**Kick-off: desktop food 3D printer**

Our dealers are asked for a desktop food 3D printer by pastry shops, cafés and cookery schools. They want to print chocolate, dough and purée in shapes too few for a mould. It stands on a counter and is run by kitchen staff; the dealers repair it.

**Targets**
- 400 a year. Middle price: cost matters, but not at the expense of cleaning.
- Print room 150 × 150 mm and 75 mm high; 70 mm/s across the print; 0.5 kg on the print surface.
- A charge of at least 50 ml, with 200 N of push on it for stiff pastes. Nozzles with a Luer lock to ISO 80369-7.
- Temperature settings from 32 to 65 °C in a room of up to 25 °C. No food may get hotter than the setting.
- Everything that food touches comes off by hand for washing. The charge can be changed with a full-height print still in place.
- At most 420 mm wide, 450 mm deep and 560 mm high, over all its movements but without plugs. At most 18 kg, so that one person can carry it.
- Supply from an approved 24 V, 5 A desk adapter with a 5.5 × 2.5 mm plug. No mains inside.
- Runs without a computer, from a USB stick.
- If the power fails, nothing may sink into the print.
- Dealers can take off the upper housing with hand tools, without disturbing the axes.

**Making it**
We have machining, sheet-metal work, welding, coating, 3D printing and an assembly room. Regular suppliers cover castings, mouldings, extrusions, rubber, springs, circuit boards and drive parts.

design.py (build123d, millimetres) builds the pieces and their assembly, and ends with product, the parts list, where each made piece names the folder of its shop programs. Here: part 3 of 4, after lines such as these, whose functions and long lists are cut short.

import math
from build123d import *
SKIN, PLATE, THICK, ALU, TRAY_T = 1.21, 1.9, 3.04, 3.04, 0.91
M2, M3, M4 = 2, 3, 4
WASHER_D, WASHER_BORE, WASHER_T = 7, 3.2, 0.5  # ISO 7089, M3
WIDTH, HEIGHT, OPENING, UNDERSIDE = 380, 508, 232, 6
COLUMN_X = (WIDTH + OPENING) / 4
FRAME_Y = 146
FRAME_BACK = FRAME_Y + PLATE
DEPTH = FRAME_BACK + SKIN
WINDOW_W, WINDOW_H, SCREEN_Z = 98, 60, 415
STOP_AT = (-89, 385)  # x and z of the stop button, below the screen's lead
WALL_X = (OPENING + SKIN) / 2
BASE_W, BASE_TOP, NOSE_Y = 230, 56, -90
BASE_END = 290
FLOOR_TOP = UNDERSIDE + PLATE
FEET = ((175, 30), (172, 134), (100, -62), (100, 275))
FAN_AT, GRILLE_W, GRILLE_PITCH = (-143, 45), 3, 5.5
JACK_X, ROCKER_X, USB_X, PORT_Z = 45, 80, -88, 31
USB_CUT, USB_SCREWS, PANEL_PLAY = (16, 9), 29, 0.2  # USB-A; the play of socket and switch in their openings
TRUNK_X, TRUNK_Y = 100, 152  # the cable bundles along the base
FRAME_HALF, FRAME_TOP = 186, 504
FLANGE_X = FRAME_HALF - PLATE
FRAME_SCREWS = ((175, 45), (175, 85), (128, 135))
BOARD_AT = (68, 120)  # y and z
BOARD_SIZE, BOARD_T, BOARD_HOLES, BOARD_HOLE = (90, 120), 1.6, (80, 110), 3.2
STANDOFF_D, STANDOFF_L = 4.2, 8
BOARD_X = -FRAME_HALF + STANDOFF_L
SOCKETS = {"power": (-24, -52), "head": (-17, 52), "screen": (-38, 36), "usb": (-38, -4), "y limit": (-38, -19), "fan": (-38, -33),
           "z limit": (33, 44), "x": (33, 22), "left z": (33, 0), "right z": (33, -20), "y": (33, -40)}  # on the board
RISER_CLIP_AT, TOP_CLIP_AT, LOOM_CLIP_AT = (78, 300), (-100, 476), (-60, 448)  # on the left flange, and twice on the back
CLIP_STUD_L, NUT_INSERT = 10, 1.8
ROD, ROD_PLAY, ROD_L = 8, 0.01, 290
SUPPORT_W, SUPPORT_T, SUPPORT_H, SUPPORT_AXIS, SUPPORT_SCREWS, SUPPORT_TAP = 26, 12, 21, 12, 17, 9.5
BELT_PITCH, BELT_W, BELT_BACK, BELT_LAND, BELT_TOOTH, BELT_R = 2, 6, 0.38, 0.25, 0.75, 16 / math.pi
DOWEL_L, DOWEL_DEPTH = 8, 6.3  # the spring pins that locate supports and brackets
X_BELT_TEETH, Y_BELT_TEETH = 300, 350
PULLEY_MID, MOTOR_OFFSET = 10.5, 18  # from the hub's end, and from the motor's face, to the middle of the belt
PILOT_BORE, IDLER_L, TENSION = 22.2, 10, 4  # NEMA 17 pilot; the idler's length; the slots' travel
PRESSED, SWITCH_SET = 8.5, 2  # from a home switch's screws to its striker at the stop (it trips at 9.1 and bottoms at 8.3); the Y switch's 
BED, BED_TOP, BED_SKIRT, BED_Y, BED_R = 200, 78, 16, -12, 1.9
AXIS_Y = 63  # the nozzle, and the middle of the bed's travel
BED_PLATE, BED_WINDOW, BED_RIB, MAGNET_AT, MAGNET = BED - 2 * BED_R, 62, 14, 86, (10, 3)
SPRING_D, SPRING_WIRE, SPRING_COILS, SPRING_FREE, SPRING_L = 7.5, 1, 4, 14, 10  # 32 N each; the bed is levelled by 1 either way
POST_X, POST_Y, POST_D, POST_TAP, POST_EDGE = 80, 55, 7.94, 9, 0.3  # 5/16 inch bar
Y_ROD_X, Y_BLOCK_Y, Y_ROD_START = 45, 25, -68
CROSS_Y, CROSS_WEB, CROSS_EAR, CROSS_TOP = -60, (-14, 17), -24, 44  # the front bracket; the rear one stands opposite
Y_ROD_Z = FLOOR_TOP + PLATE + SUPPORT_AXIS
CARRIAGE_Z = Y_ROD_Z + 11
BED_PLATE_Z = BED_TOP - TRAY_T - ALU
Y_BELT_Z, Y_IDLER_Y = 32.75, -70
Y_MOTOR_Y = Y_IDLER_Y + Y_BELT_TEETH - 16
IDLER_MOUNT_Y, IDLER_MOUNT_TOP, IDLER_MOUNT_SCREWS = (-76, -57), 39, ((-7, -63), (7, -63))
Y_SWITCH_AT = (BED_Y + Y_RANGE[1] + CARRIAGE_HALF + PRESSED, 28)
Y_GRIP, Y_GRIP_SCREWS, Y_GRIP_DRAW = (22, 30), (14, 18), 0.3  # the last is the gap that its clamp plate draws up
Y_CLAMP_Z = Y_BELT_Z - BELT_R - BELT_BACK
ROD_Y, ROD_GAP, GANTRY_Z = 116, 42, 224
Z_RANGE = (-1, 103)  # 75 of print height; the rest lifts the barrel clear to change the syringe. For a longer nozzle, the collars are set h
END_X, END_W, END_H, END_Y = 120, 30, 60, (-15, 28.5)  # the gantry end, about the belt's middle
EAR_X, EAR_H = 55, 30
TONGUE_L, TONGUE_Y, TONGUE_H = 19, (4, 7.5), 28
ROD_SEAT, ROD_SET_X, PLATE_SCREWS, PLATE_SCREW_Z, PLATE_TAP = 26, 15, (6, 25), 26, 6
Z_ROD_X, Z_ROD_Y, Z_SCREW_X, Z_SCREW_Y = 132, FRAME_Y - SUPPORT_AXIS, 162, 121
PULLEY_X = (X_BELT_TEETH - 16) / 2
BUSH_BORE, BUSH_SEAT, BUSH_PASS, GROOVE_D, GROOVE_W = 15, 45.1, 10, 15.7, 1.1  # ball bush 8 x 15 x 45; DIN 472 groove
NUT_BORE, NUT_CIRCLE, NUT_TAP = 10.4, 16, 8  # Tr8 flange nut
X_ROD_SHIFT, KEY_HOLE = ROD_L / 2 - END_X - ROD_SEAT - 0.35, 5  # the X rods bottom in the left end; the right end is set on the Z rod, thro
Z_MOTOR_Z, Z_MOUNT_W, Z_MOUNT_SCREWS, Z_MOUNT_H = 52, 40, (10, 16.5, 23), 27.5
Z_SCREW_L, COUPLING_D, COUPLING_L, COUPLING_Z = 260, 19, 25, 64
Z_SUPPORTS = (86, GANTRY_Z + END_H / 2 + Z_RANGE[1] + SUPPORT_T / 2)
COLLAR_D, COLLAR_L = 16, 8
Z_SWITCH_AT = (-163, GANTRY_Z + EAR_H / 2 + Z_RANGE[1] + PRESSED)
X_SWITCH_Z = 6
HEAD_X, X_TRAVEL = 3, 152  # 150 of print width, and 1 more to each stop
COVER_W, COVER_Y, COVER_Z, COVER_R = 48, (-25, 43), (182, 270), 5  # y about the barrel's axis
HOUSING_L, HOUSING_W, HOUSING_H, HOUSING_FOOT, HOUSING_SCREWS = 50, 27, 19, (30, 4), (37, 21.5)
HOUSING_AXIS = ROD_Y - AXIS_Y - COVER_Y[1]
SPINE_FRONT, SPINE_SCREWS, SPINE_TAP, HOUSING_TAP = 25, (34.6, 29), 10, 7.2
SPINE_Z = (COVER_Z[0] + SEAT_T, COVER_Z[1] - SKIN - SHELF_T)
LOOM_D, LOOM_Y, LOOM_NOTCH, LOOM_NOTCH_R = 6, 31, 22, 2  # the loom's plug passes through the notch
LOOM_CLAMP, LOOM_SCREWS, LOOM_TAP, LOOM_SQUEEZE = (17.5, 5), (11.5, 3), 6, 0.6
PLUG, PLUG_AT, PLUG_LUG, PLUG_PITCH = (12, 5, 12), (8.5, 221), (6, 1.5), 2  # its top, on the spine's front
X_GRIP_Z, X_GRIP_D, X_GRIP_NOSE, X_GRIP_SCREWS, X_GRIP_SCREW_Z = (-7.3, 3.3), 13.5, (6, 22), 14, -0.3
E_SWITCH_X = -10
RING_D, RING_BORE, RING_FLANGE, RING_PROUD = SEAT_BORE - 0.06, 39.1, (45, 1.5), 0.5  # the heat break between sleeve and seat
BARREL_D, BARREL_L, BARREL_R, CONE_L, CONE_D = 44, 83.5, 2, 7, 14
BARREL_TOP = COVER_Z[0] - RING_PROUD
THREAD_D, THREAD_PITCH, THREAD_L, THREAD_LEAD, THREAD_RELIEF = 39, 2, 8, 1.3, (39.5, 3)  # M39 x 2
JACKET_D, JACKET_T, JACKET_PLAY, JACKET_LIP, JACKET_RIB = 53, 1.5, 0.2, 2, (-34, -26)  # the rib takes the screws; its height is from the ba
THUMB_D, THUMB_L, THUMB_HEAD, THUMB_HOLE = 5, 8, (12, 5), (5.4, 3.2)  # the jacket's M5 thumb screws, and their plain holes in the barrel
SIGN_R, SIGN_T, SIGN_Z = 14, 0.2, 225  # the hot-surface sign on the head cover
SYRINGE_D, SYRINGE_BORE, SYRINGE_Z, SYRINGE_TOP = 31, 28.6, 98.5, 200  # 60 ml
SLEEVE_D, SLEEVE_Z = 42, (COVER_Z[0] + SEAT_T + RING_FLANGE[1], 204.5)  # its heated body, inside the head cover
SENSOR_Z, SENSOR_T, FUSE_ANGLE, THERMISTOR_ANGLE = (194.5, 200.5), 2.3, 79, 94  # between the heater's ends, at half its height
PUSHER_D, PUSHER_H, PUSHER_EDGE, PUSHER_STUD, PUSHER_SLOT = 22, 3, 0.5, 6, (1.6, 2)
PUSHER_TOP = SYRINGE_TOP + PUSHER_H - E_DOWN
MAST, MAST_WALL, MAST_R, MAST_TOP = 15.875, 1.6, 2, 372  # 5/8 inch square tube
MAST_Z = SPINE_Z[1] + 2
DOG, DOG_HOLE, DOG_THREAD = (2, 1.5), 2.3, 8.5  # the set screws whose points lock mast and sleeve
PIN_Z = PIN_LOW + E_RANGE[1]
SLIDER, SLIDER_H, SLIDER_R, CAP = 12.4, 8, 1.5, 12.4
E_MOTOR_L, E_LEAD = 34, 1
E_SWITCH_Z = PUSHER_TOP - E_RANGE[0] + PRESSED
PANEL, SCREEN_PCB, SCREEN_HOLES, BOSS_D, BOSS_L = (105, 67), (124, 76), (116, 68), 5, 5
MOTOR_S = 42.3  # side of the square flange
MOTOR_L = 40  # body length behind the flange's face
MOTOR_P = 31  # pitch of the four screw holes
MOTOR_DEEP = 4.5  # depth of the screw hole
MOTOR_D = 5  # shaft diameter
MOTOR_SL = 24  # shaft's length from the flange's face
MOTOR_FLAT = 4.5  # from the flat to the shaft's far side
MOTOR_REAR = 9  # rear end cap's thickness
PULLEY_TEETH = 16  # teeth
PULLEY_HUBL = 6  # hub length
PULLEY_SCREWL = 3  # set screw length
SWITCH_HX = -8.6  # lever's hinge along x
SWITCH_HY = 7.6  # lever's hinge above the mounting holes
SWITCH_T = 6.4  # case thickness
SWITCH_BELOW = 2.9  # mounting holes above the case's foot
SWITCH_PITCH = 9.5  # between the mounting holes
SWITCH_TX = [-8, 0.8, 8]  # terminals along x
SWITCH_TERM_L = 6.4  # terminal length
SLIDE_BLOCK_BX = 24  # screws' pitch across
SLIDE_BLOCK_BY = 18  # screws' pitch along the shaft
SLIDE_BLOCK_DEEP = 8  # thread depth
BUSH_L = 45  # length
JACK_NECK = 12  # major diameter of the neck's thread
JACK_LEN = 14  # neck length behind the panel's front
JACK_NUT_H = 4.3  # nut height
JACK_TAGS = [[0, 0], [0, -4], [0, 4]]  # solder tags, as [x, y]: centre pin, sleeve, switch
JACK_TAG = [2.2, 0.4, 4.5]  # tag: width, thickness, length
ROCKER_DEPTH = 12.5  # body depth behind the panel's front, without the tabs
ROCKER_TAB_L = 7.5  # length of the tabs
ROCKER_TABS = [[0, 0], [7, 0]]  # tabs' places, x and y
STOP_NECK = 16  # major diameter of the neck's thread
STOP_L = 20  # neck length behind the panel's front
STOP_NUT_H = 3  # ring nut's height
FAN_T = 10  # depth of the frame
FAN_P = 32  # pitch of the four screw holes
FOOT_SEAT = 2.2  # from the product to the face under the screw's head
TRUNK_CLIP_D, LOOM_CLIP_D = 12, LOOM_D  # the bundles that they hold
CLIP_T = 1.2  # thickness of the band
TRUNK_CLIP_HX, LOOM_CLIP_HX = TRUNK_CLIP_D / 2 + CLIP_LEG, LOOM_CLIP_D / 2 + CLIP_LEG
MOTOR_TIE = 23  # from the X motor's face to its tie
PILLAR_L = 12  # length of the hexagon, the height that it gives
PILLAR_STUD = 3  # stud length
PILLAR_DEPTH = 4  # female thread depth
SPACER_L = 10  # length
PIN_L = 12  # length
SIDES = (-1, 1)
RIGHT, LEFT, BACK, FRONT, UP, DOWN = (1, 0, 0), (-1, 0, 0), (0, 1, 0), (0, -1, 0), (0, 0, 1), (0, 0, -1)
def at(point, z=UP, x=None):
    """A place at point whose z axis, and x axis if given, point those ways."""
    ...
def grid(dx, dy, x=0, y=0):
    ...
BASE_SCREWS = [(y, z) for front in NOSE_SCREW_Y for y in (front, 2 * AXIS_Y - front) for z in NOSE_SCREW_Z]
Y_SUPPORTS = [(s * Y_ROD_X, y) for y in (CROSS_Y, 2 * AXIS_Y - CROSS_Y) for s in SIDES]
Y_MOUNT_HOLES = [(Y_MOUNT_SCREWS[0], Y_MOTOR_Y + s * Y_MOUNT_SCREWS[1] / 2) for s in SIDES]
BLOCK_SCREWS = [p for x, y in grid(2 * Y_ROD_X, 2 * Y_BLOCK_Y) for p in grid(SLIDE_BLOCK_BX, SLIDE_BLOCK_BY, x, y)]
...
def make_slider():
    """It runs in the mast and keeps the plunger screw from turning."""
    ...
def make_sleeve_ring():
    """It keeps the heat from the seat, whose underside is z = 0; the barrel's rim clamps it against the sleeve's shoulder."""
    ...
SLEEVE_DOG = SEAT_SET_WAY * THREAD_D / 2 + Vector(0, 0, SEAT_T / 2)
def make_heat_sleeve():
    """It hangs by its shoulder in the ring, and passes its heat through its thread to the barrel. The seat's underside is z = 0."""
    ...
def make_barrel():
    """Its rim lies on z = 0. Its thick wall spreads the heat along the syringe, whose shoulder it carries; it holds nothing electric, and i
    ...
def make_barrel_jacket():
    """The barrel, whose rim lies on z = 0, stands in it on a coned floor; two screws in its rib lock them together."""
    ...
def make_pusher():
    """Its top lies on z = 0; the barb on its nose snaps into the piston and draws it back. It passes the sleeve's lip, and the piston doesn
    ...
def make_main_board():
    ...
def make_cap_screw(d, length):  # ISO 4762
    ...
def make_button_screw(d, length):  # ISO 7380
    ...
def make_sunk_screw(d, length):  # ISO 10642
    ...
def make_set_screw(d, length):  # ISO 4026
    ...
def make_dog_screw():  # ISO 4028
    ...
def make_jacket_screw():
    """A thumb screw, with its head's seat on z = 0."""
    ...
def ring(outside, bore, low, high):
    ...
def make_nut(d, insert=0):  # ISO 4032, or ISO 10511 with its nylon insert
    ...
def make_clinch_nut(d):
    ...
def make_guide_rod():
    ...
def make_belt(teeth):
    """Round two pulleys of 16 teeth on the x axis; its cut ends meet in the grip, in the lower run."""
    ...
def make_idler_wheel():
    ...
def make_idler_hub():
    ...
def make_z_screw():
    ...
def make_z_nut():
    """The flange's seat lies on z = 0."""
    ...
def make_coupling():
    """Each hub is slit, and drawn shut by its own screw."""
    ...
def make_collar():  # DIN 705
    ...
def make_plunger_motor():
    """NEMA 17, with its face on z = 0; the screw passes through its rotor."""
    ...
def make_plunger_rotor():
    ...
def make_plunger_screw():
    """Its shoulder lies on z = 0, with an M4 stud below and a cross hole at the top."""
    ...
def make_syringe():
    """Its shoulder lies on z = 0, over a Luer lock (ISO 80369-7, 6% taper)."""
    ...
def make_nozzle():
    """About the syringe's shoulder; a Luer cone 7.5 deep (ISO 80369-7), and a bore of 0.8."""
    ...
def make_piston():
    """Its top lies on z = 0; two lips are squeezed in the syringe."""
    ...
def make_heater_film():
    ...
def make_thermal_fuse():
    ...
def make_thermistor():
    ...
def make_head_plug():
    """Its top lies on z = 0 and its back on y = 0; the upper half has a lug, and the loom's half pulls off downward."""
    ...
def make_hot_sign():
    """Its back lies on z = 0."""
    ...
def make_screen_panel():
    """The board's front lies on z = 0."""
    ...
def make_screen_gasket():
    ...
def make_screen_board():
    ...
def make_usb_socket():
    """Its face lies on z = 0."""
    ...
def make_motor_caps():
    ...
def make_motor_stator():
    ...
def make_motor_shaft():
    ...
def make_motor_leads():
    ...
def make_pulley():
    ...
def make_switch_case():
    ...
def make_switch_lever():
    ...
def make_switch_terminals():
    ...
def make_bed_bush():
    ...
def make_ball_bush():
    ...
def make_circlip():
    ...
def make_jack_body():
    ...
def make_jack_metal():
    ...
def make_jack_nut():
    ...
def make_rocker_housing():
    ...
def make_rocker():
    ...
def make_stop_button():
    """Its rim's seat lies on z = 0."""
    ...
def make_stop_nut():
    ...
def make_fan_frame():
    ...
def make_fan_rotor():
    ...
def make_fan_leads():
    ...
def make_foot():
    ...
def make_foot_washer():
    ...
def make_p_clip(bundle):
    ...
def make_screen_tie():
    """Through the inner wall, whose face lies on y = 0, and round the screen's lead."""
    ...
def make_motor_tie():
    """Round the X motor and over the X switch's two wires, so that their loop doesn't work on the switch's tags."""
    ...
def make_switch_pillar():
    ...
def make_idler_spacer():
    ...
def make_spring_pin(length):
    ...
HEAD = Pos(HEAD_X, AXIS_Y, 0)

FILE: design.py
ENDS = [Pos(-END_X, ROD_Y, GANTRY_Z) * Rot(0, 180, 0), Pos(END_X, ROD_Y, GANTRY_Z)]
PLATE_Y = ROD_Y + END_Y[0] - ALU
X_MOTOR = at((-PULLEY_X, PLATE_Y, GANTRY_Z), BACK, LEFT) * Rot(0, 0, 180)
Y_MOTOR = at((-MOTOR_OFFSET, Y_MOTOR_Y, Y_BELT_Z), RIGHT, DOWN)
Z_MOTORS = [Pos(s * Z_SCREW_X, Z_SCREW_Y, Z_MOTOR_Z) for s in SIDES]
MOTORS = [X_MOTOR, Y_MOTOR, *Z_MOTORS]
PULLEYS = [m * Pos(0, 0, belt - PULLEY_MID) * Rot(0, 0, 90) for m, belt in ((X_MOTOR, ROD_Y - PLATE_Y), (Y_MOTOR, MOTOR_OFFSET))]
IDLERS = [at((PULLEY_X, ROD_Y, GANTRY_Z), BACK), at((0, Y_IDLER_Y, Y_BELT_Z), RIGHT)]
SUPPORTS = [*[Pos(x, y, FLOOR_TOP + PLATE) for x, y in Y_SUPPORTS], *[at((s * Z_ROD_X, FRAME_Y, z), FRONT, LEFT if k else RIGHT) for k, z in enumerate(Z_SUPPORTS) for s in SIDES]]
HOUSINGS = [at((HEAD_X, AXIS_Y + COVER_Y[1], GANTRY_Z + s * ROD_GAP / 2), BACK, RIGHT) for s in SIDES]
SEATS = [*[h * at((0, 0, HOUSING_AXIS), RIGHT) for h in HOUSINGS], *[e * Pos(*END_BUSH) for e in ENDS]]
NUTS = [Pos(s * Z_SCREW_X, Z_SCREW_Y, GANTRY_Z - EAR_H / 2) for s in SIDES]
COLLARS = [Pos(s * Z_ROD_X, Z_ROD_Y, GANTRY_Z - END_H / 2 + Z_RANGE[0]) for s in SIDES]
POSTS = grid(2 * POST_X, 2 * POST_Y, 0, BED_Y)
FOOT_PLACES = [Pos(s * x, y, UNDERSIDE) for x, y in FEET for s in SIDES]
FAN = at((*FAN_AT, FLOOR_TOP + FAN_T), DOWN, RIGHT)
JACK, ROCKER = (at((x, BASE_END, PORT_Z), BACK, RIGHT) for x in (JACK_X, ROCKER_X))
BOARD = at((BOARD_X, *BOARD_AT), RIGHT, BACK)
SCREEN = at((0, SKIN + BOSS_L, SCREEN_Z), FRONT, RIGHT)
STOP = at((STOP_AT[0], 0, STOP_AT[1]), FRONT, RIGHT)
RISER_CLIP = at((-FLANGE_X, *RISER_CLIP_AT), RIGHT, BACK)
TOP_CLIP = at((TOP_CLIP_AT[0], FRAME_Y, TOP_CLIP_AT[1]), FRONT, DOWN)
TRUNK_CLIPS = [*[at((s * TRUNK_X, TRUNK_Y, FLOOR_TOP), UP, (-s, 0, 0)) for s in SIDES], RISER_CLIP, TOP_CLIP]
LOOM_CLIP = at((LOOM_CLIP_AT[0], FRAME_Y, LOOM_CLIP_AT[1]), FRONT, RIGHT)
CLIP_HOLES = [*[p * Pos(TRUNK_CLIP_HX, 0) for p in TRUNK_CLIPS], LOOM_CLIP * Pos(LOOM_CLIP_HX, 0)]
CLIP_H = 2 * CLIP_T + 0.2
SCREEN_TIE = at((-OPENING / 2, AXIS_Y, SCREEN_Z), BACK, UP)
X_TIE = at((-PULLEY_X, PLATE_Y - MOTOR_TIE, GANTRY_Z), BACK, LEFT)
SWITCHES = [at((-END_X + TONGUE_L - PRESSED, ROD_Y + TONGUE_Y[1] + SWITCH_T, GANTRY_Z + X_SWITCH_Z), FRONT, DOWN),
            at((-MOTOR_OFFSET - SWITCH_T, *Y_SWITCH_AT), RIGHT, UP),
            at((Z_SWITCH_AT[0], FRAME_Y, Z_SWITCH_AT[1]), FRONT, LEFT),
            HEAD * at((E_SWITCH_X, SPINE_FRONT - PILLAR_L - SWITCH_T, E_SWITCH_Z), BACK, RIGHT)]
SWITCH_SCREWS = [[w * at((s * SWITCH_PITCH / 2, 0, SWITCH_T * (k == 2)), UP if k == 2 else DOWN) for s in SIDES] for k, w in enumerate(SWITCHES)]

PLACES = {
    "Column front": [Pos(s * COLUMN_X, 0, 0) for s in SIDES],
    "Inner wall": [Pos(s * WALL_X, 0, 0) for s in SIDES],
    "Slot strip": [Pos(s * WALL_X, 0, 0) for s in SIDES],
    "Base side": [Pos(s * (BASE_W - SKIN) / 2, 0, 0) for s in SIDES],
    "Cross bracket": [Pos(0, CROSS_Y, FLOOR_TOP), Pos(0, 2 * AXIS_Y - CROSS_Y, FLOOR_TOP) * Rot(0, 0, 180)],
    "Bed post": [Pos(x, y, CARRIAGE_Z + ALU) for x, y in POSTS],
    "Bed spring": [Pos(x, y, BED_PLATE_Z - SPRING_L) for x, y in POSTS],
    "Guide rod": [*[at((s * Y_ROD_X, Y_ROD_START + ROD_L / 2, Y_ROD_Z), BACK) for s in SIDES], *[Pos(s * Z_ROD_X, Z_ROD_Y, sum(Z_SUPPORTS) / 2) for s in SIDES],
                  *[at((X_ROD_SHIFT, ROD_Y, GANTRY_Z + s * ROD_GAP / 2), RIGHT) for s in SIDES]],
    "Bed bush": [at((x, y, CARRIAGE_Z), DOWN, RIGHT) for x, y in grid(2 * Y_ROD_X, 2 * Y_BLOCK_Y, 0, BED_Y)],
    "Ball bush": [p * Pos(0, 0, -BUSH_L / 2) for p in SEATS],
    "Circlip": [p * Pos(0, 0, BUSH_SEAT - BUSH_L / 2) for p in SEATS],
    "Magnet": [Pos(x, y, BED_PLATE_Z + ALU - MAGNET[1]) for x, y in grid(2 * MAGNET_AT, 2 * MAGNET_AT, 0, BED_Y)],
    "Idler spacer": [*[p * Pos(0, 0, -IDLER_L / 2 - SPACER_L) for p in IDLERS], IDLERS[1] * Pos(0, 0, IDLER_L / 2)],
    "Dowel": [*[at((x, y, UNDERSIDE), DOWN) for x, y in Y_DOWELS], *[at((x, FRAME_BACK, z), BACK) for x, z in (*Z_DOWELS, *Z_MOUNT_DOWELS)]],
    "Foot nut": [Pos(s * x, y, FLOOR_TOP) for x, y in FEET for s in SIDES],
    "Base nut": [at((s * (BASE_W / 2 - SKIN - PLATE), y, z), (-s, 0, 0)) for y, z in sorted(BASE_SCREWS) for s in SIDES],
    "Portal nut": [at((x, FRAME_Y, z), FRONT) for x, z in PORTAL_SCREWS],
    "Frame nut": [Pos(s * x, y, FLOOR_TOP + PLATE) for x, y in FRAME_SCREWS for s in SIDES],
    "Y mount nut": [Pos(x, y, FLOOR_TOP + PLATE) for x, y in Y_MOUNT_HOLES],
    "Idler mount nut": [Pos(x, y, FLOOR_TOP + 2 * PLATE) for x, y in IDLER_MOUNT_SCREWS],
    "Board standoff": [at((-FRAME_HALF, y, z), RIGHT) for y, z in grid(*BOARD_HOLES, *BOARD_AT)],
    "Screen boss": [SCREEN * Pos(x, y, 0) for x, y in grid(*SCREEN_HOLES)],
    "Switch pillar": [HEAD * at((x, SPINE_FRONT, z), FRONT) for x, z in PILLAR_HOLES],
    "Base screw": [at((s * BASE_W / 2, y, z), (s, 0, 0)) for s in SIDES for y, z in BASE_SCREWS],
    "Portal screw": [at((x, DEPTH, z), BACK) for x, z in PORTAL_SCREWS],
    "Foot screw": [p * at((0, 0, -FOOT_SEAT), DOWN) for p in FOOT_PLACES],
    "Frame screw": [at((s * x, y, UNDERSIDE), DOWN) for x, y in FRAME_SCREWS for s in SIDES],
    "Y mount screw": [at((x, y, UNDERSIDE), DOWN) for x, y in Y_MOUNT_HOLES],
    "Idler mount washer": [at((x, y, UNDERSIDE), DOWN) for x, y in IDLER_MOUNT_SCREWS],
    "Idler mount screw": [at((x, y, UNDERSIDE - WASHER_T), DOWN) for x, y in IDLER_MOUNT_SCREWS],
    "Y support screw": [at((x + k * SUPPORT_SCREWS / 2, y, UNDERSIDE), DOWN) for x, y in Y_SUPPORTS for k in SIDES],
    "Z support screw": [at((x, FRAME_BACK, z), BACK) for x, z in Z_SUPPORT_HOLES],
    "Z mount screw": [at((x, FRAME_BACK, z), BACK) for x, z in Z_MOUNT_HOLES],
    "Support set screw": [p * Pos(0, 0, SUPPORT_AXIS + (ROD - ROD_PLAY) / 2 + 5) for p in SUPPORTS],
    # one bears on the flat of the motor's shaft, the other on its round
    "Pulley screw": [p * at(Vector(way) * (r + PULLEY_SCREWL) + Vector(0, 0, PULLEY_HUBL / 2), way) for p in PULLEYS for way, r in ((RIGHT, MOTOR_FLAT - MOTOR_D / 2), (BACK, MOTOR_D / 2))],
    "Collar set screw": [p * at((0, -(ROD - ROD_PLAY) / 2 - 4, -COLLAR_L / 2), FRONT) for p in COLLARS],
    "Rod set screw": [e * at((ROD_SET_X, -(ROD - ROD_PLAY) / 2 - 10, s * ROD_GAP / 2), FRONT) for e in ENDS for s in SIDES],
    "Y motor screw": [Y_MOTOR * Pos(x, y, PLATE) for x, y in grid(MOTOR_P, MOTOR_P)],
    "Z motor screw": [m * Pos(x, y, THICK) for m in Z_MOTORS for x, y in grid(MOTOR_P, MOTOR_P)],
    "X motor screw": [X_MOTOR * Pos(x, y, ALU) for x, y in grid(MOTOR_P, MOTOR_P)],
    "Plate screw": [e * at((x, END_Y[0] - ALU, s * PLATE_SCREW_Z), FRONT) for e in ENDS for x in PLATE_SCREWS for s in SIDES],
    "Z nut screw": [n * at((x, y, -3.5), DOWN) for n in NUTS for x, y in grid(NUT_CIRCLE / math.sqrt(2), NUT_CIRCLE / math.sqrt(2))],
    "X idler screw": [IDLERS[0] * Pos(0, 0, IDLER_L / 2)],
    "Y idler screw": [IDLERS[1] * Pos(0, 0, IDLER_L / 2 + SPACER_L + PLATE)],
    "Idler nut": [p * at((0, 0, -IDLER_L / 2 - SPACER_L - t), DOWN) for p, t in zip(IDLERS, (ALU, PLATE))],
    "Carriage screw": [Pos(x, BED_Y + y, CARRIAGE_Z + ALU) for x, y in BLOCK_SCREWS],
    "Post screw": [at((x, y, CARRIAGE_Z), DOWN) for x, y in POSTS],
    "Bed screw": [Pos(x, y, BED_PLATE_Z + ALU) for x, y in POSTS],
    "Y grip screw": [Pos(x, y, CARRIAGE_Z + ALU) for x, y in grid(*Y_GRIP_SCREWS, 0, BED_Y)],
    "X grip screw": [HEAD * at((x, COVER_Y[1] + X_GRIP_D + SKIN, z), BACK) for x, z in GRIP_HOLES],
    "Housing screw": [HEAD * at((x, COVER_Y[1] + HOUSING_H, z), BACK) for x, z in HOUSING_HOLES],
    "Shelf screw": [HEAD * at((x, y, z), way) for z, way in ((COVER_Z[0], DOWN), (COVER_Z[1] - SKIN, UP)) for x, y in SPINE_HOLES],
    "Plunger motor screw": [HEAD * Pos(x, y, COVER_Z[1] - SKIN) for x, y in grid(MOTOR_P, MOTOR_P)],
    "Lid screw": [HEAD * Pos(x, y, COVER_Z[1]) for x, y in LID_HOLES],
    "Sleeve screw": [HEAD * at(SLEEVE_DOG + SEAT_SET_WAY * DOG_THREAD + Vector(0, 0, COVER_Z[0]), SEAT_SET_WAY)],
    "Loom screw": [HEAD * at((x, y + LOOM_CLAMP[1], COVER_Z[0] + z), BACK) for x, y, z in LOOM_HOLES],
    "Plug screw": [HEAD * at((PLUG_HOLE[0], SPINE_FRONT - PLUG_LUG[1], PLUG_HOLE[1]), FRONT)],
    "Mast screw": [HEAD * at((MAST / 2 + DOG_THREAD, 0, SPINE_Z[1] + MAST_SET_Z), RIGHT)],
    "Jacket screw": [HEAD * at((s * (BARREL_D / 2 - THUMB_HOLE[1] + THUMB_L), 0, BARREL_TOP + sum(JACKET_RIB) / 2), (s, 0, 0)) for s in SIDES],  # their ends bear on the barrel
    "Switch screw": [*SWITCH_SCREWS[0], *SWITCH_SCREWS[3]],
    "Y switch screw": SWITCH_SCREWS[1],
    "Y switch nut": [p * at((0, 0, -SWITCH_T - PLATE), DOWN) for p in SWITCH_SCREWS[1]],
    "Z switch screw": SWITCH_SCREWS[2],
    "Board screw": [BOARD * Pos(x, y, BOARD_T) for x, y in grid(*BOARD_HOLES)],
    "Screen screw": [SCREEN * at((x, y, -BOARD_T), DOWN) for x, y in grid(*SCREEN_HOLES)],
    "USB screw": [at((USB_X + s * USB_SCREWS / 2, BASE_END, PORT_Z), BACK) for s in SIDES],
    "Fan screw": [at((x, y, UNDERSIDE), DOWN) for x, y in grid(FAN_P, FAN_P, *FAN_AT)],
    "Fan nut": [Pos(x, y, FLOOR_TOP + FAN_T) for x, y in grid(FAN_P, FAN_P, *FAN_AT)],
    "Clip stud": [p * Pos(0, 0, -PLATE) for p in CLIP_HOLES],
    "Clip nut": [p * Pos(0, 0, CLIP_H) for p in CLIP_HOLES],
}


def each(places, piece):
    return [place * piece for place in (PLACES[places] if isinstance(places, str) else places)]


def copies(name, *numbers):
    return [f"{name}-{n}" for n in numbers or range(1, len(PLACES[name]) + 1)]


def put(names, way, travel=40):
    return {"put": [n if "-" in n or "@" in n else n + "-1" for n in ([names] if isinstance(names, str) else names)], "from": list(way), "travel": travel}


def driven(name, *numbers, travel=20, sense=1):
    """The steps that bring these copies in along their own axes."""
    ways = {}
    for copy in copies(name, *numbers):
        way = PLACES[name][int(copy.rpartition("-")[2]) - 1].z_axis.direction * sense
        ways.setdefault(tuple(round(v, 4) + 0 for v in way), []).append(copy)
    return [put(names, way, travel) for way, names in ways.items()]


def group(name, *steps):
    return {"group": name, "steps": list(steps)}


def motor(n):
    return [f"Motor {part}-{n}" for part in ("caps", "stator", "shaft", "leads")]


def switch(n):
    return [f"Switch {part}-{n}" for part in ("case", "lever", "terminals")]


def pulley(n):
    return [f"Pulley-{n}", *copies("Pulley screw", 2 * n - 1, 2 * n)]


def idler(n):
    return [f"Idler wheel-{n}", f"Idler hub-{n}"]


def world(place, *point):
    return tuple((place * Pos(*point)).position)


def tapped(d, pitch, *holes, male=False):
    return [{"male": male, "d": d, "pitch": pitch, "from": list(a), "to": list(b)} for a, b in holes]


def made(name, material, finish, **more):
    return {name: {"folder": name.lower().replace(" ", "_"), "material": material, "finish": finish, **more}}


def bought(name, sold_as, material, finish, grams, **more):
    return {name: {"bought": sold_as, "material": material, "finish": finish, "grams": grams, **more}}


def standard(sold_as, *names, finish="stainless steel"):
    return {name: {"bought": sold_as, "finish": finish} for name in names}


def spindle(name, on, place):
    return {"name": name, "type": "hinge", "on": on, "moves": name, "at": world(place, 0, 0, 0), "axis": tuple(place.z_axis.direction)}

def lever(name, on, place):
    return {**spindle(name, on, place * Pos(SWITCH_HX, SWITCH_HY, SWITCH_T / 2) * Rot(180, 0, 0)), "range": [0, 10.5]}


def lead(d, finish, body, *corners):
    """A cable along straight runs, bent to 3.3 diameters at each corner; a name among the corners changes the body that it lies on."""
    stops = []
    for corner in corners:
        if isinstance(corner, str):
            body = corner
        else:
            stops.append((body, Vector(corner)))
    ways = [(b - a).normalized() for (_, a), (_, b) in zip(stops, stops[1:])]
    through = [[stops[0][0], stops[0][1], ways[0]]]
    for (on, corner), before, after in zip(stops[1:], ways, ways[1:]):
        cut = 3.3 * d * math.tan(math.radians(before.get_angle(after)) / 2)
        through += [[on, corner - before * cut, before], [on, corner + after * cut, after]] if cut > 0.5 else [[on, corner, after]]
    return {"d": d, "finish": finish, "through": [*through, [stops[-1][0], stops[-1][1], ways[-1]]]}


def plugged(socket, reach):
    """A cable's start on a socket of the main board, and its first corner."""
    return [world(BOARD, *SOCKETS[socket], BOARD_T + h) for h in (0, reach)]


def trunk(side, lane, dx, dz):
    """Down inside a column, through the notch at y = lane, and back along the base through the clip."""
    z = FLOOR_TOP + CLIP_T + TRUNK_CLIP_D / 2 + dz
    return [(side * 133, lane, 44), (side * 133, lane, z), (side * TRUNK_X + dx, lane, z), (side * TRUNK_X + dx, TRUNK_Y, z)]


def clipped(clip, aside, out, start, end):
    """Two corners on a straight run through a wide clip, off its middle toward the stud and away from the sheet."""
    return [world(clip, aside, y, CLIP_T + TRUNK_CLIP_D / 2 + out) for y in (start, end)]


def along(corners, y):
    """Those corners, and one more where their last run reaches y."""
    return [*corners, (corners[-1][0], y, corners[-1][2])]


def from_jack(tag, reach):
    """A lead's start on a tag of the 24 V socket, and its first corner."""
    return [world(JACK, *JACK_TAGS[tag], -JACK_LEN - JACK_TAG[2] - h) for h in (0, reach)]


def from_rocker(tab, reach):
    return [world(ROCKER, *ROCKER_TABS[tab], -ROCKER_DEPTH - ROCKER_TAB_L - h) for h in (0, reach)]


def motor_plug(place, reach):
    return [world(place, 0, -MOTOR_S / 2 - 12 - h, 0.6 * MOTOR_REAR - MOTOR_L) for h in (reach, 0)]


def switch_tag(place, reach, side):
    return [world(place, SWITCH_TX[side > 0], -SWITCH_BELOW - SWITCH_TERM_L - h, SWITCH_T / 2) for h in (reach + side, 0)]


def beside(side, *corners):
    """The corners of one wire of a pair that runs along them."""
    return [tuple(v + 0.45 * side for v in corner) for corner in corners]


def in_head(*points):
    return [world(HEAD, *p) for p in points]


def on_sleeve(angle, z, out=SENSOR_T / 2):
    radius = SLEEVE_D / 2 + out
    return radius * math.cos(math.radians(angle)), radius * math.sin(math.radians(angle)), z


def plug_way(k, row, z):
    """A point in line with one of the head plug's ten ways, z above its top."""
    return PLUG_AT[0] + k * PLUG_PITCH, SPINE_FRONT - PLUG[1] / 2 + row * PLUG_PITCH / 2, PLUG_AT[1] + z


def to_plug(k, row, *corners):
    """Along those corners, up or across to above the head's plug, and down into one of its ways."""
    over = plug_way(k, row, 4)
    return in_head(*corners[:-1], (*corners[-1][:2], over[2]), over, plug_way(k, row, 0))


if __name__ == "__main__":
    button = {size: make_button_screw(*size) for size in ((3, 5), (3, 6), (3, 8), (3, 10), (3, 12), (3, 16), (3, 20), (3, 30), (4, 6), (4, 10), (4, 12))}
    clinch = {d: make_clinch_nut(d) for d in (M3, M4)}
    assembly = Compound(children=[
        make_floor(),  # Floor-1
        make_frame(),  # Frame-1
        *each("Slot strip", make_slot_strip()),  # Slot strip
        *each("Column front", make_column_front()),  # Column front
        *each("Inner wall", make_inner_wall()),  # Inner wall
        Pos(-WIDTH / 2, 0, 0) * make_left_wall(),  # Left wall-1
        Pos(WIDTH / 2, 0, 0) * make_right_wall(),  # Right wall-1
        make_beam_cover(),  # Beam cover-1
        make_base_cover(),  # Base cover-1
        *each("Base side", make_base_side()),  # Base side
        *each("Cross bracket", make_cross_bracket()),  # Cross bracket
        *each(SUPPORTS, make_rod_support()),  # Rod support
        Pos(0, Y_MOTOR_Y, FLOOR_TOP) * make_y_motor_bracket(),  # Y motor bracket-1
        Pos(0, Y_IDLER_Y, FLOOR_TOP + PLATE) * make_y_idler_bracket(),  # Y idler bracket-1
        Pos(0, BED_Y, CARRIAGE_Z) * make_y_carriage(),  # Y carriage-1
        Pos(0, BED_Y, CARRIAGE_Z) * make_y_belt_grip(),  # Y belt grip-1
        Pos(0, BED_Y, Y_CLAMP_Z) * make_y_belt_clamp(),  # Y belt clamp-1
        *each("Bed post", make_bed_post()),  # Bed post
        *each("Bed spring", make_bed_spring()),  # Bed spring
        Pos(0, BED_Y, BED_PLATE_Z) * make_bed_plate(),  # Bed plate-1
        Pos(0, BED_Y, BED_TOP) * make_bed_tray(),  # Bed tray-1
        *each(Z_MOTORS, make_z_motor_bracket()),  # Z motor bracket
        *each(ENDS, make_gantry_end()),  # Gantry end
        at((-PULLEY_X, PLATE_Y, GANTRY_Z), BACK, LEFT) * make_x_motor_plate(),  # X motor plate-1
        at((PULLEY_X, PLATE_Y, GANTRY_Z), BACK, RIGHT) * make_x_idler_plate(),  # X idler plate-1
        *each(HOUSINGS, make_bush_housing()),  # Bush housing
        HEAD * Pos(0, COVER_Y[1], GANTRY_Z) * make_x_belt_grip(),  # X belt grip-1
        HEAD * at((0, COVER_Y[1] + X_GRIP_D + SKIN, GANTRY_Z), FRONT, RIGHT) * make_x_belt_keeper(),  # X belt keeper-1
        HEAD * make_head_spine(),  # Head spine-1
        HEAD * Pos(0, 0, COVER_Z[0]) * make_barrel_seat(),  # Barrel seat-1
        HEAD * Pos(0, LOOM_Y, COVER_Z[0]) * make_loom_clamp(),  # Loom clamp-1
        HEAD * Pos(0, 0, COVER_Z[0]) * make_sleeve_ring(),  # Sleeve ring-1
        HEAD * Pos(0, 0, SPINE_Z[1]) * make_motor_shelf(),  # Motor shelf-1
        HEAD * Pos(0, 0, COVER_Z[0]) * make_head_cover(),  # Head cover-1
        HEAD * Pos(0, 0, COVER_Z[1] - SKIN) * make_head_lid(),  # Head lid-1
        HEAD * at((0, COVER_Y[0], SIGN_Z), FRONT, RIGHT) * make_hot_sign(),  # Hot sign-1
        HEAD * Pos(0, 0, MAST_Z) * make_mast(),  # Mast-1
        HEAD * Pos(0, 0, MAST_TOP) * make_mast_cap(),  # Mast cap-1
        HEAD * Pos(0, 0, PIN_Z) * make_slider(),  # Slider-1
        HEAD * Pos(0, 0, COVER_Z[0]) * make_heat_sleeve(),  # Heat sleeve-1
        HEAD * Pos(0, 0, BARREL_TOP) * make_barrel(),  # Barrel-1
        HEAD * Pos(0, 0, BARREL_TOP) * make_barrel_jacket(),  # Barrel jacket-1
        HEAD * Pos(0, 0, PUSHER_TOP) * make_pusher(),  # Pusher-1
        BOARD * make_main_board(),  # Main board-1
        *each("Guide rod", make_guide_rod()),  # Guide rod
        *each("Bed bush", make_bed_bush()),  # Bed bush
        *each("Ball bush", make_ball_bush()),  # Ball bush
        *each("Circlip", make_circlip()),  # Circlip
        *each(MOTORS, make_motor_caps()),  # Motor caps
        *each(MOTORS, make_motor_stator()),  # Motor stator
        *each(MOTORS, make_motor_shaft()),  # Motor shaft
        *each(MOTORS, make_motor_leads()),  # Motor leads
        *each(PULLEYS, make_pulley()),  # Pulley
        *each("Pulley screw", make_set_screw(M3, PULLEY_SCREWL)),  # Pulley screw
        *each(IDLERS, make_idler_wheel()),  # Idler wheel
        *each(IDLERS, make_idler_hub()),  # Idler hub
        *each("Idler spacer", make_idler_spacer()),  # Idler spacer
        at((0, ROD_Y, GANTRY_Z), FRONT, RIGHT) * make_belt(X_BELT_TEETH),  # X belt-1
        at((0, (Y_IDLER_Y + Y_MOTOR_Y) / 2, Y_BELT_Z), RIGHT, BACK) * make_belt(Y_BELT_TEETH),  # Y belt-1
        *each([m * Pos(0, 0, COUPLING_Z - Z_MOTOR_Z) for m in Z_MOTORS], make_coupling()),  # Coupling
        *each([m * Pos(0, 0, MOTOR_SL) for m in Z_MOTORS], make_z_screw()),  # Z screw
        *each(NUTS, make_z_nut()),  # Z nut
        *each(COLLARS, make_collar()),  # Collar
        HEAD * Pos(0, 0, SPINE_Z[1]) * make_plunger_motor(),  # Plunger motor-1
        HEAD * Pos(0, 0, SPINE_Z[1]) * make_plunger_rotor(),  # Plunger rotor-1
        HEAD * Pos(0, 0, PUSHER_TOP) * make_plunger_screw(),  # Plunger screw-1
        HEAD * at((0, -MAST / 2 + 0.1, PIN_Z), FRONT, RIGHT) * make_spring_pin(PIN_L),  # Guide pin-1
        *each("Dowel", make_spring_pin(DOWEL_L)),  # Dowel
        HEAD * Pos(0, 0, SYRINGE_Z) * make_syringe(),  # Syringe-1
        HEAD * Pos(0, 0, SYRINGE_Z) * make_nozzle(),  # Nozzle-1
        HEAD * Pos(0, 0, PUSHER_TOP - PUSHER_H) * make_piston(),  # Piston-1
        HEAD * make_heater_film(),  # Heater film-1
        HEAD * Rot(0, 0, FUSE_ANGLE) * make_thermal_fuse(),  # Thermal fuse-1
        HEAD * Rot(0, 0, THERMISTOR_ANGLE) * make_thermistor(),  # Thermistor-1
        HEAD * Pos(PLUG_AT[0], SPINE_FRONT, PLUG_AT[1]) * make_head_plug(),  # Head plug-1
        *each(SWITCHES, make_switch_case()),  # Switch case
        *each(SWITCHES, make_switch_lever()),  # Switch lever
        *each(SWITCHES, make_switch_terminals()),  # Switch terminals
        *each("Switch pillar", make_switch_pillar()),  # Switch pillar
        SCREEN * make_screen_panel(),  # Screen panel-1
        SCREEN * make_screen_board(),  # Screen board-1
        SCREEN * Pos(0, 0, BOSS_L) * make_screen_gasket(),  # Screen gasket-1
        STOP * make_stop_button(),  # Stop button-1
        STOP * make_stop_nut(),  # Stop nut-1
        *each("Screen boss", ring(BOSS_D, M3, 0, BOSS_L)),  # Screen boss
        JACK * make_jack_body(),  # Jack body-1
        JACK * make_jack_metal(),  # Jack metal-1
        JACK * make_jack_nut(),  # Jack nut-1
        ROCKER * make_rocker_housing(),  # Rocker housing-1
        ROCKER * make_rocker(),  # Rocker-1
        at((USB_X, BASE_END - PLATE, PORT_Z), BACK, RIGHT) * make_usb_socket(),  # USB socket-1
        FAN * make_fan_frame(),  # Fan frame-1
        FAN * make_fan_rotor(),  # Fan rotor-1
        FAN * make_fan_leads(),  # Fan leads-1
        *each(FOOT_PLACES, make_foot()),  # Foot
        *each(FOOT_PLACES, make_foot_washer()),  # Foot washer
        *each(TRUNK_CLIPS, make_p_clip(TRUNK_CLIP_D)),  # Trunk clip
        LOOM_CLIP * make_p_clip(LOOM_CLIP_D),  # Loom clip-1
        SCREEN_TIE * make_screen_tie(),  # Screen tie-1
        X_TIE * make_motor_tie(),  # Motor tie-1
        *each("Magnet", ring(MAGNET[0], 0, 0, MAGNET[1])),  # Magnet
        *each("Board standoff", ring(STANDOFF_D, M3, 0, STANDOFF_L)),  # Board standoff
        *each("Foot nut", clinch[M3]),  # Foot nut
        *each("Base nut", clinch[M3]),  # Base nut
        *each("Portal nut", clinch[M3]),  # Portal nut
        *each("Idler mount nut", clinch[M3]),  # Idler mount nut
        *each("Frame nut", clinch[M4]),  # Frame nut
        *each("Y mount nut", clinch[M4]),  # Y mount nut
        *each("Base screw", button[3, 5]),  # Base screw
        *each("Portal screw", button[3, 5]),  # Portal screw
        *each("Foot screw", button[3, 6]),  # Foot screw
        *each("Frame screw", button[4, 6]),  # Frame screw
        *each("Y mount screw", button[4, 6]),  # Y mount screw
        *each("Idler mount washer", ring(WASHER_D, WASHER_BORE, 0, WASHER_T)),  # Idler mount washer
        *each("Idler mount screw", button[3, 8]),  # Idler mount screw
        *each("Y support screw", button[4, 12]),  # Y support screw
        *each("Z support screw", button[4, 10]),  # Z support screw
        *each("Z mount screw", button[3, 5]),  # Z mount screw
        *each("Support set screw", make_set_screw(M4, 5)),  # Support set screw
        *each("Collar set screw", make_set_screw(M4, 4)),  # Collar set screw
        *each("Rod set screw", make_set_screw(M4, 10)),  # Rod set screw
        *each("Y motor screw", button[3, 5]),  # Y motor screw
        *each("Z motor screw", button[3, 6]),  # Z motor screw
        *each("X motor screw", make_sunk_screw(M3, 6)),  # X motor screw
        *each("Plate screw", make_cap_screw(M3, 8)),  # Plate screw
        *each("Z nut screw", make_cap_screw(M3, 10)),  # Z nut screw
        *each("X idler screw", button[3, 30]),  # X idler screw
        *each("Y idler screw", make_cap_screw(M3, 40)),  # Y idler screw
        *each("Idler nut", make_nut(M3, 1.6)),  # Idler nut
        *each("Carriage screw", button[4, 10]),  # Carriage screw
        *each("Post screw", button[4, 10]),  # Post screw
        *each("Bed screw", make_sunk_screw(M4, 20)),  # Bed screw
        *each("Y grip screw", button[3, 12]),  # Y grip screw
        *each("X grip screw", button[3, 20]),  # X grip screw
        *each("Housing screw", make_cap_screw(M3, 25)),  # Housing screw
        *each("Shelf screw", make_sunk_screw(M4, 16)),  # Shelf screw
        *each("Plunger motor screw", make_sunk_screw(M3, 12)),  # Plunger motor screw
        *each("Lid screw", button[3, 6]),  # Lid screw
        *each("Sleeve screw", make_dog_screw()),  # Sleeve screw
        *each("Loom screw", button[3, 10]),  # Loom screw
        *each("Plug screw", make_cap_screw(M2, 5)),  # Plug screw
        *each("Mast screw", make_dog_screw()),  # Mast screw
        *each("Jacket screw", make_jacket_screw()),  # Jacket screw
        *each("Switch screw", make_cap_screw(M2, 10)),  # Switch screw
        *each("Y switch screw", make_cap_screw(M2, 12)),  # Y switch screw
        *each("Y switch nut", make_nut(M2)),  # Y switch nut
        *each("Z switch screw", make_cap_screw(M2, 8)),  # Z switch screw
        *each("Board screw", button[3, 6]),  # Board screw
        *each("Screen screw", button[3, 6]),  # Screen screw
        *each("USB screw", button[3, 6]),  # USB screw
        *each("Fan screw", button[3, 16]),  # Fan screw
        *each("Fan nut", make_nut(M3)),  # Fan nut
        *each("Clip stud", ring(M4, 0, 0, CLIP_STUD_L)),  # Clip stud
        *each("Clip nut", make_nut(M4, NUT_INSERT)),  # Clip nut
    ])

    STEEL, SHEET_ALU, BAR_ALU, WHITE, ZINC, BRIGHT = "steel DC01", "aluminium 5052-H32", "aluminium 6061-T6", "gloss white paint", "zinc steel", "aluminium"
    STEPPER = "NEMA stepper motor 17, 42 x 40, D shaft 5, 0.42 N m"
    ACTUATOR = "non-captive lead screw stepper motor NEMA 17 x 34, Tr8 x 1, 1 A, 0.28 N m, 300 N"
    SCREW_SET = "lead screw Tr8 x 2, 260 long, with flanged brass nut"
    PULLEY = "timing pulley GT2, 16 teeth, 6 mm belt, bore 5"
    IDLER = "idler pulley GT2, 16 teeth, on two ball bearings, bore 3"
    MICROSWITCH = "subminiature microswitch with lever, 20 x 10, 5 A, solder"
    TOUCHSCREEN = "serial touchscreen module 4.3 inch, 480 x 272, 5 V 1.3 W"
    SOCKET = "DC barrel socket, panel 5.5 x 2.5, M12, 24 V 5 A"
    POWER_SWITCH = "rectangular rocker switch 21 x 15, cut-out 19.2 x 13, 1-pole, 10 A"
    STOP_SWITCH = "mushroom stop button 29, red, panel hole 16, latching, twist to release, 1 break contact, sealed"
    BLOWER = "axial fan 40 x 40 x 10, 24 V, 11 m3/h"
    DOG_SCREW = "set screw ISO 4028 M3 x 10, dog point"
    RUBBER_FOOT = "rubber foot 12 x 6, screw hole M3, 3 kg"
    FACE_HOLES = tapped(M3, 0.5, *[((x, y, 0), (x, y, -MOTOR_DEEP)) for x, y in grid(MOTOR_P, MOTOR_P)])
    PER_MM = 360 / (PULLEY_TEETH * BELT_PITCH)
    BLACK, GREY, RED = "black rubber", "grey plastic", "red plastic"

    product = {
        "name": "Desktop food 3D printer",
        "yearly": 400,
        "pieces": {
            **{k: v for name in ("Column front", "Inner wall", "Left wall", "Right wall", "Beam cover", "Base cover", "Base side", "Floor", "Frame", "Slot strip") for k, v in made(name, STEEL, WHITE).items()},
            **{k: v for name in ("Cross bracket", "Y motor bracket", "Y idler bracket", "Z motor bracket") for k, v in made(name, STEEL, ZINC).items()},
            **{k: v for name in ("Y carriage", "Y belt clamp", "Bed plate", "X motor plate", "X idler plate", "X belt keeper", "Mast cap") for k, v in made(name, SHEET_ALU, BRIGHT).items()},
            **{k: v for name in ("Rod support", "Gantry end", "Bush housing", "Head spine", "Barrel seat", "Motor shelf", "Bed post") for k, v in made(name, BAR_ALU, BRIGHT).items()},
            **made("Bed tray", "stainless steel 430", WHITE),
            **made("Bed spring", "stainless steel 304", "stainless steel"),
            **made("Head cover", SHEET_ALU, WHITE),
            **made("Head lid", SHEET_ALU, WHITE),
            **made("Mast", "aluminium 6063-T6", BRIGHT),
            **made("Sleeve ring", "phenolic laminate", "brown plastic"),
            **made("Heat sleeve", BAR_ALU, BRIGHT, threads=tapped(THREAD_D, THREAD_PITCH, ((0, 0, -RING_PROUD), (0, 0, -RING_PROUD - THREAD_L)), male=True)),
            **made("Barrel", BAR_ALU, BRIGHT, threads=tapped(THREAD_D, THREAD_PITCH, ((0, 0, 0), (0, 0, -THREAD_L)))),
            **made("Slider", "acetal (POM)", "black plastic"),
            **made("Pusher", "acetal (POM)", "white plastic"),
            **made("Barrel jacket", "acetal (POM)", "white plastic"),
            **made("X belt grip", "PA12", "black plastic"),
            **made("Y belt grip", "PA12", "black plastic"),
            **made("Loom clamp", "PA12", "black plastic"),
            **made("Main board", "FR4", "green plastic"),
            **bought("Guide rod", "hardened and ground linear shaft 8 g6 x 290, chromed", "hardened shaft steel", "chrome", 114),
            **bought("Bed bush", "housed linear ball bush 8, block 34 x 30 x 22, 274 N", "aluminium", BRIGHT, 52,
                     threads=tapped(M4, 0.7, *[((x, y, 0), (x, y, SLIDE_BLOCK_DEEP)) for x, y in grid(SLIDE_BLOCK_BX, SLIDE_BLOCK_BY)])),
            **bought("Ball bush", "linear ball bush 8 x 15 x 45, long, 431 N", "bearing steel", "ground steel", 31),
            **bought("Circlip", "bore circlip DIN 472 15 x 1, groove 15.7 x 1.1", "spring steel", "blackened spring steel", 0.57, flexible=True),
            **bought("Motor caps", STEPPER, "die-cast aluminium", BRIGHT, 53.2, threads=FACE_HOLES),
            **bought("Motor stator", STEPPER, "laminated steel", "black paint", 222.6),
            **bought("Motor shaft", STEPPER, "stainless steel 303", "ground steel", 4.1),
            **bought("Motor leads", STEPPER, "copper wire in pvc", "red plastic", 0.23),
            **bought("Pulley", PULLEY, "aluminium 6061", BRIGHT, 3.3, threads=tapped(M3, 0.5, ((2.5, 0, 3), (6.5, 0, 3)), ((0, 2.5, 3), (0, 6.5, 3)))),
            **bought("Idler wheel", IDLER, "aluminium 6061", BRIGHT, 2),
            **bought("Idler hub", IDLER, "bearing steel", "ground steel", 0.9),
            **bought("Idler spacer", "aluminium round spacer M3 x 10, plain, outside 6", "aluminium", BRIGHT, 0.55),
            **bought("X belt", "timing belt GT2, 6 wide, cut to 600", "rubber", BLACK, 4.4, flexible=True),
            **bought("Y belt", "timing belt GT2, 6 wide, cut to 700", "rubber", BLACK, 5.2, flexible=True),
            **bought("Coupling", "slit clamp coupling 19 x 25, bores 5 and 8", "aluminium", BRIGHT, 15),
            **bought("Z screw", SCREW_SET, "stainless steel 304", "rolled steel", 84, threads=tapped(ROD, 2, ((0, 0, 14), (0, 0, Z_SCREW_L)), male=True)),
            **bought("Z nut", SCREW_SET, "brass", "brass", 12, threads=tapped(ROD, 2, ((0, 0, -5), (0, 0, 10)))),
            **bought("Collar", "shaft collar DIN 705 A8", "steel", ZINC, 8.5, threads=tapped(M4, 0.7, ((0, -COLLAR_D / 2, -COLLAR_L / 2), (0, -ROD / 2, -COLLAR_L / 2)))),
            **bought("Plunger motor", ACTUATOR, "laminated steel", "black paint", 180, threads=FACE_HOLES),
            **bought("Plunger rotor", ACTUATOR, "steel", "ground steel", 45, threads=tapped(ROD, E_LEAD, ((0, 0, 4 - E_MOTOR_L), (0, 0, -4)))),
            **bought("Plunger screw", ACTUATOR, "stainless steel 304", "rolled steel", 56,
                     threads=tapped(ROD, E_LEAD, ((0, 0, 0), (0, 0, PIN_Z - SLIDER_H / 2 - PUSHER_TOP)), male=True) + tapped(M4, 0.7, ((0, 0, 0), (0, 0, -PUSHER_STUD)), male=True)),
            **bought("Syringe", "food syringe barrel 60 ml, Luer lock, without finger flange", "PP", "clear", 12),
            **bought("Nozzle", "stainless dispensing nozzle 0.8, Luer lock, 18 long", "stainless steel 304", "stainless steel", 2),
            **bought("Piston", "syringe piston 60 ml, food-grade silicone", "silicone", "white rubber", 5),
            **bought("Heater film", "self-adhesive polyimide film heater 120 x 13, 24 V 30 W", "polyimide", "#c8781e plastic", 0.7, flexible=True),
            **bought("Thermal fuse", "thermal fuse 94 C, 2 A", "ceramic", "white plastic", 0.2),
            **bought("Thermistor", "NTC thermistor 100k, glass bead", "glass", "black plastic", 0.08),
            **bought("Head plug", "latching wire-to-wire connector, 2 x 5 ways at 2 mm, 3 A, with a screw lug", "PA6", "white plastic", 1.2),
            **bought("Switch case", MICROSWITCH, "pbt", "black plastic", 1.3),
            **bought("Switch lever", MICROSWITCH, "stainless steel 301", "stainless steel", 0.15),
            **bought("Switch terminals", MICROSWITCH, "brass", "silver-plated", 0.28),
            **bought("Switch pillar", "male-female hexagon standoff M2 x 12 + 3, 4 across flats, brass", "brass", "brass", 1.39,
                     threads=tapped(M2, 0.4, ((0, 0, -0.6), (0, 0, -PILLAR_STUD)), male=True) + tapped(M2, 0.4, ((0, 0, PILLAR_L), (0, 0, PILLAR_L - PILLAR_DEPTH)))),
            **bought("Screen panel", TOUCHSCREEN, "glass", "#1c2450 plastic", 62),
            **bought("Screen board", TOUCHSCREEN, "FR4", "green plastic", 34),
            **bought("Screen gasket", "self-adhesive foam tape 3 x 1", "foam", "black foam", 0.2),
            **bought("Screen boss", "tapped weld stud ISO 13918 IT, M3, 5 x 5", "mild steel S235", "steel", 0.5, threads=tapped(M3, 0.5, ((0, 0, 0), (0, 0, BOSS_L)))),
            **bought("Jack body", SOCKET, "pa6, glass-filled", "black plastic", 2.01, threads=tapped(JACK_NECK, 1, ((0, 0, -JACK_LEN), (0, 0, 0)), male=True)),
            **bought("Jack metal", SOCKET, "brass, nickel-plated", "nickel", 0.55),
            **bought("Jack nut", SOCKET, "brass, nickel-plated", "nickel", 2.07, threads=tapped(JACK_NECK, 1, ((0, 0, -PLATE - JACK_NUT_H), (0, 0, -PLATE)))),
            **bought("Rocker housing", POWER_SWITCH, "pa66", "black plastic", 3),
            **bought("Rocker", POWER_SWITCH, "pa66", "black plastic", 1),
            **bought("Stop button", STOP_SWITCH, "pa66", RED, 15, threads=tapped(STOP_NECK, 1, ((0, 0, -STOP_L), (0, 0, 0)), male=True)),
            **bought("Stop nut", STOP_SWITCH, "pa66", "black plastic", 0.4, threads=tapped(STOP_NECK, 1, ((0, 0, -SKIN - STOP_NUT_H), (0, 0, -SKIN)))),
            **bought("Hot sign", "self-adhesive hot-surface sign ISO 7010 W017, 25, laminated", "polyester", "#f5c400 plastic", 0.07),
            **bought("Jacket screw", "nylon thumb screw M5 x 8, knurled head 12 x 5", "pa66", "black plastic", 0.8, threads=tapped(THUMB_D, 0.8, ((0, 0, 0), (0, 0, -THUMB_L)), male=True)),
            **bought("USB socket", "panel USB-A socket on a lead, 5 V 0.5 A", "pvc", "black plastic", 9, threads=tapped(M3, 0.5, *[((s * USB_SCREWS / 2, 0, 0), (s * USB_SCREWS / 2, 0, -6)) for s in SIDES])),
            **bought("Fan frame", BLOWER, "pbt, glass-filled", "black plastic", 9.9),
            **bought("Fan rotor", BLOWER, "pbt, glass-filled, on a steel ring magnet", "dark grey plastic", 6.8),
            **bought("Fan leads", BLOWER, "copper wire in pvc", "red plastic", 0.17),
            **bought("Foot", RUBBER_FOOT, "rubber", BLACK, 0.54),
            **bought("Foot washer", RUBBER_FOOT, "zinc steel", ZINC, 0.37),
            **bought("Guide pin", "slotted spring pin ISO 8752 3 x 12, heavy duty, 6.32 kN", "spring steel", "oiled spring steel", 0.39, flexible=True),
            **bought("Dowel", "slotted spring pin ISO 8752 3 x 8, heavy duty, 6.32 kN", "spring steel", "oiled spring steel", 0.26, flexible=True),
            **{k: v for name in ("Mast screw", "Sleeve screw") for k, v in bought(name, DOG_SCREW, "steel 45H", "black steel", 0.4, threads=tapped(M3, 0.5, ((0, 0, 0), (0, 0, -DOG_THREAD)), male=True)).items()},
            **bought("Trunk clip", "nylon P-clip 12 mm, 10 wide, M4, black", "pa6", "black plastic", 0.95, flexible=True),
            **bought("Loom clip", "nylon P-clip 6 mm, 10 wide, M4, black", "pa6", "black plastic", 0.65, flexible=True),
            **bought("Screen tie", "nylon cable tie 100 x 2.5, black, 80 N", "pa66", "black plastic", 0.15, flexible=True),
            **bought("Motor tie", "nylon cable tie 200 x 2.5, black, 80 N", "pa66", "black plastic", 0.5, flexible=True),
            **standard("MAGNET 10x3", "Magnet", finish="nickel"),
            **standard("CLINCH M3", "Foot nut", "Base nut", "Portal nut", "Idler mount nut", finish=ZINC),
            **standard("CLINCH M4", "Frame nut", "Y mount nut", finish=ZINC),
            **standard("STUD M4x10", "Clip stud", finish=ZINC),
            **standard("ISO10511 M4", "Clip nut"),
            **standard("ISO4032 M2", "Y switch nut"),
            **standard("ISO7089 M3", "Idler mount washer"),
            **standard("ISO4032 M3", "Fan nut"),
            **standard("ISO10511 M3", "Idler nut"),
            **standard("STANDOFF M3x8", "Board standoff", finish=ZINC),
            **standard("ISO7380 M3x5", "Base screw", "Portal screw", "Y motor screw", "Z mount screw"),
            **standard("ISO7380 M3x6", "Foot screw", "Z motor screw", "Lid screw", "Board screw", "Screen screw", "USB screw"),
            **standard("ISO7380 M3x8", "Idler mount screw"),
            **standard("ISO7380 M3x10", "Loom screw"),
            **standard("ISO7380 M3x12", "Y grip screw"),
            **standard("ISO7380 M3x16", "Fan screw"),
            **standard("ISO7380 M3x20", "X grip screw"),
            **standard("ISO7380 M3x30", "X idler screw"),
            **standard("ISO7380 M4x6", "Frame screw", "Y mount screw"),
            **standard("ISO7380 M4x10", "Z support screw", "Carriage screw", "Post screw"),
            **standard("ISO7380 M4x12", "Y support screw"),
            **standard("ISO4762 M2x5", "Plug screw"),
            **standard("ISO4762 M2x8", "Z switch screw"),
            **standard("ISO4762 M2x10", "Switch screw"),
            **standard("ISO4762 M2x12", "Y switch screw"),
            **standard("ISO4762 M3x8", "Plate screw"),
            **standard("ISO4762 M3x10", "Z nut screw"),
            **standard("ISO4762 M3x25", "Housing screw"),
            **standard("ISO4762 M3x40", "Y idler screw"),
            **standard("ISO10642 M3x6", "X motor screw"),
            **standard("ISO10642 M3x12", "Plunger motor screw"),
            **standard("ISO10642 M4x20", "Bed screw"),
            **standard("ISO10642 M4x16", "Shelf screw"),
            **standard("ISO4026 M3x3", "Pulley screw", finish="black steel"),
            **standard("ISO4026 M4x4", "Collar set screw"),
            **standard("ISO4026 M4x5", "Support set screw"),
            **standard("ISO4026 M4x10", "Rod set screw"),
        },
        "bodies": {
            "frame": ["Floor-1"],
            "bed": ["Y carriage-1", "Y belt grip-1", "Y belt clamp-1", "Bed plate-1", "Bed tray-1", *[c for name in ("Bed bush", "Bed post", "Bed spring", "Magnet", "Carriage screw", "Post screw", "Bed screw", "Y grip screw") for c in copies(name)]],
            "gantry": [*copies("Gantry end", 1, 2), *copies("Guide rod", 5, 6), *copies("Ball bush", 3, 4), *copies("Circlip", 3, 4), *copies("Z nut", 1, 2), *copies("Switch screw", 1, 2),
                       "X motor plate-1", "X idler plate-1", "X belt-1", "Motor caps-1", "Motor stator-1", "Motor leads-1", "Idler hub-1", "Idler spacer-1", "X idler screw-1", "Idler nut-1",
                       "Switch case-1", "Switch terminals-1", "Motor tie-1", *[c for name in ("Rod set screw", "X motor screw", "Plate screw", "Z nut screw") for c in copies(name)]],
            "head": [*[name + "-1" for name in ("Head spine", "Barrel seat", "Motor shelf", "Head cover", "Head lid", "Mast", "Mast cap", "Sleeve ring", "Heat sleeve", "Barrel", "Barrel jacket", "Hot sign", "X belt grip", "X belt keeper",
                                                "Plunger motor", "Syringe", "Nozzle", "Heater film", "Thermal fuse", "Thermistor", "Head plug", "Loom clamp")],
                     *copies("Bush housing", 1, 2), *copies("Ball bush", 1, 2), *copies("Circlip", 1, 2), *copies("Switch screw", 3, 4), "Switch case-4", "Switch terminals-4",
                     *[c for name in ("Switch pillar", "X grip screw", "Housing screw", "Shelf screw", "Plunger motor screw", "Lid screw", "Sleeve screw", "Mast screw", "Loom screw", "Plug screw", "Jacket screw") for c in copies(name)]],
            "plunger": ["Plunger screw-1", "Slider-1", "Guide pin-1", "Pusher-1", "Piston-1"],
            "x motor": ["Motor shaft-1", *pulley(1)],
            "y motor": ["Motor shaft-2", *pulley(2)],
            "left z screw": ["Motor shaft-3", "Coupling-1", "Z screw-1"],
            "right z screw": ["Motor shaft-4", "Coupling-2", "Z screw-2"],
            "e rotor": ["Plunger rotor-1"],
            "x idler": ["Idler wheel-1"],
            "y idler": ["Idler wheel-2"],
            **{f"{axis} home": [f"Switch lever-{n}"] for n, axis in enumerate("xyze", 1)},
        },
        # All set screws, and the screws of bed, gantry and head but for the jacket's, go in with removable thread lock; the springs lock the bed's levelling screws.
        "joins": [
            # TIG corner and butt welds, ground flush
            *[[f"Column front-{n}", wall, "weld"] for n, outer in ((1, "Left wall-1"), (2, "Right wall-1")) for wall in (outer, f"Inner wall-{n}", "Beam cover-1")],
            *[["Beam cover-1", wall, "weld"] for wall in copies("Inner wall")],
            *[["Base cover-1", side, "weld"] for side in copies("Base side")],
            ["Head cover-1", "Head lid-1", "weld"],
            *[[strip, "Frame-1", "weld"] for strip in copies("Slot strip")],
            # capacitor discharge
            *[[boss, "Beam cover-1", "weld"] for boss in copies("Screen boss")],
            # self-clinching
            *[[part, "Floor-1", "press"] for part in (*copies("Foot nut"), *copies("Clip stud", 1, 2))],
            *[[part, "Frame-1", "press"] for part in (*copies("Board standoff"), *copies("Portal nut"), *copies("Frame nut"), *copies("Clip stud", 3, 4, 5))],
            *[[nut, f"Cross bracket-{k // len(BASE_SCREWS) + 1}", "press"] for k, nut in enumerate(copies("Base nut"))],
            *[[nut, "Y motor bracket-1", "press"] for nut in copies("Y mount nut")],
            *[[nut, "Y idler bracket-1", "press"] for nut in copies("Idler mount nut")],
            # the rest
            ["Rocker housing-1", "Floor-1", "snap"],
            *[[pin, f"Rod support-{n}", "press"] for pin, n in zip(copies("Dowel"), (1, 3, 5, 6, 7))],
            *[[pin, "Frame-1", "press"] for pin in copies("Dowel", 6, 7, 8, 9)],
            *[[clip, seat, "snap"] for clip, seat in zip(copies("Circlip"), (*copies("Bush housing", 1, 2), *copies("Gantry end", 1, 2)))],
            *[[magnet, "Bed plate-1", "glue"] for magnet in copies("Magnet")],
            *[["Bed tray-1", magnet, "magnet"] for magnet in copies("Magnet")],
            *[[f"Coupling-{n}", shaft, "clamp"] for n in (1, 2) for shaft in (f"Motor shaft-{n + 2}", f"Z screw-{n}")],
            ["Screen tie-1", "Inner wall-1", "tie"],
            ["Motor tie-1", "Motor stator-1", "tie"],
            ["Screen gasket-1", "Beam cover-1", "glue"],
            ["Hot sign-1", "Head cover-1", "glue"],
            ["Mast cap-1", "Mast-1", "glue"],
            ["Guide pin-1", "Plunger screw-1", "press"],
            ["Piston-1", "Pusher-1", "snap"],
            ["Nozzle-1", "Syringe-1", "press"],  # the Luer lock's thread draws it onto the taper
            ["Sleeve ring-1", "Barrel seat-1", "glue"],
            *[[part, "Heat sleeve-1", "glue"] for part in ("Heater film-1", "Thermal fuse-1", "Thermistor-1")],
        ],
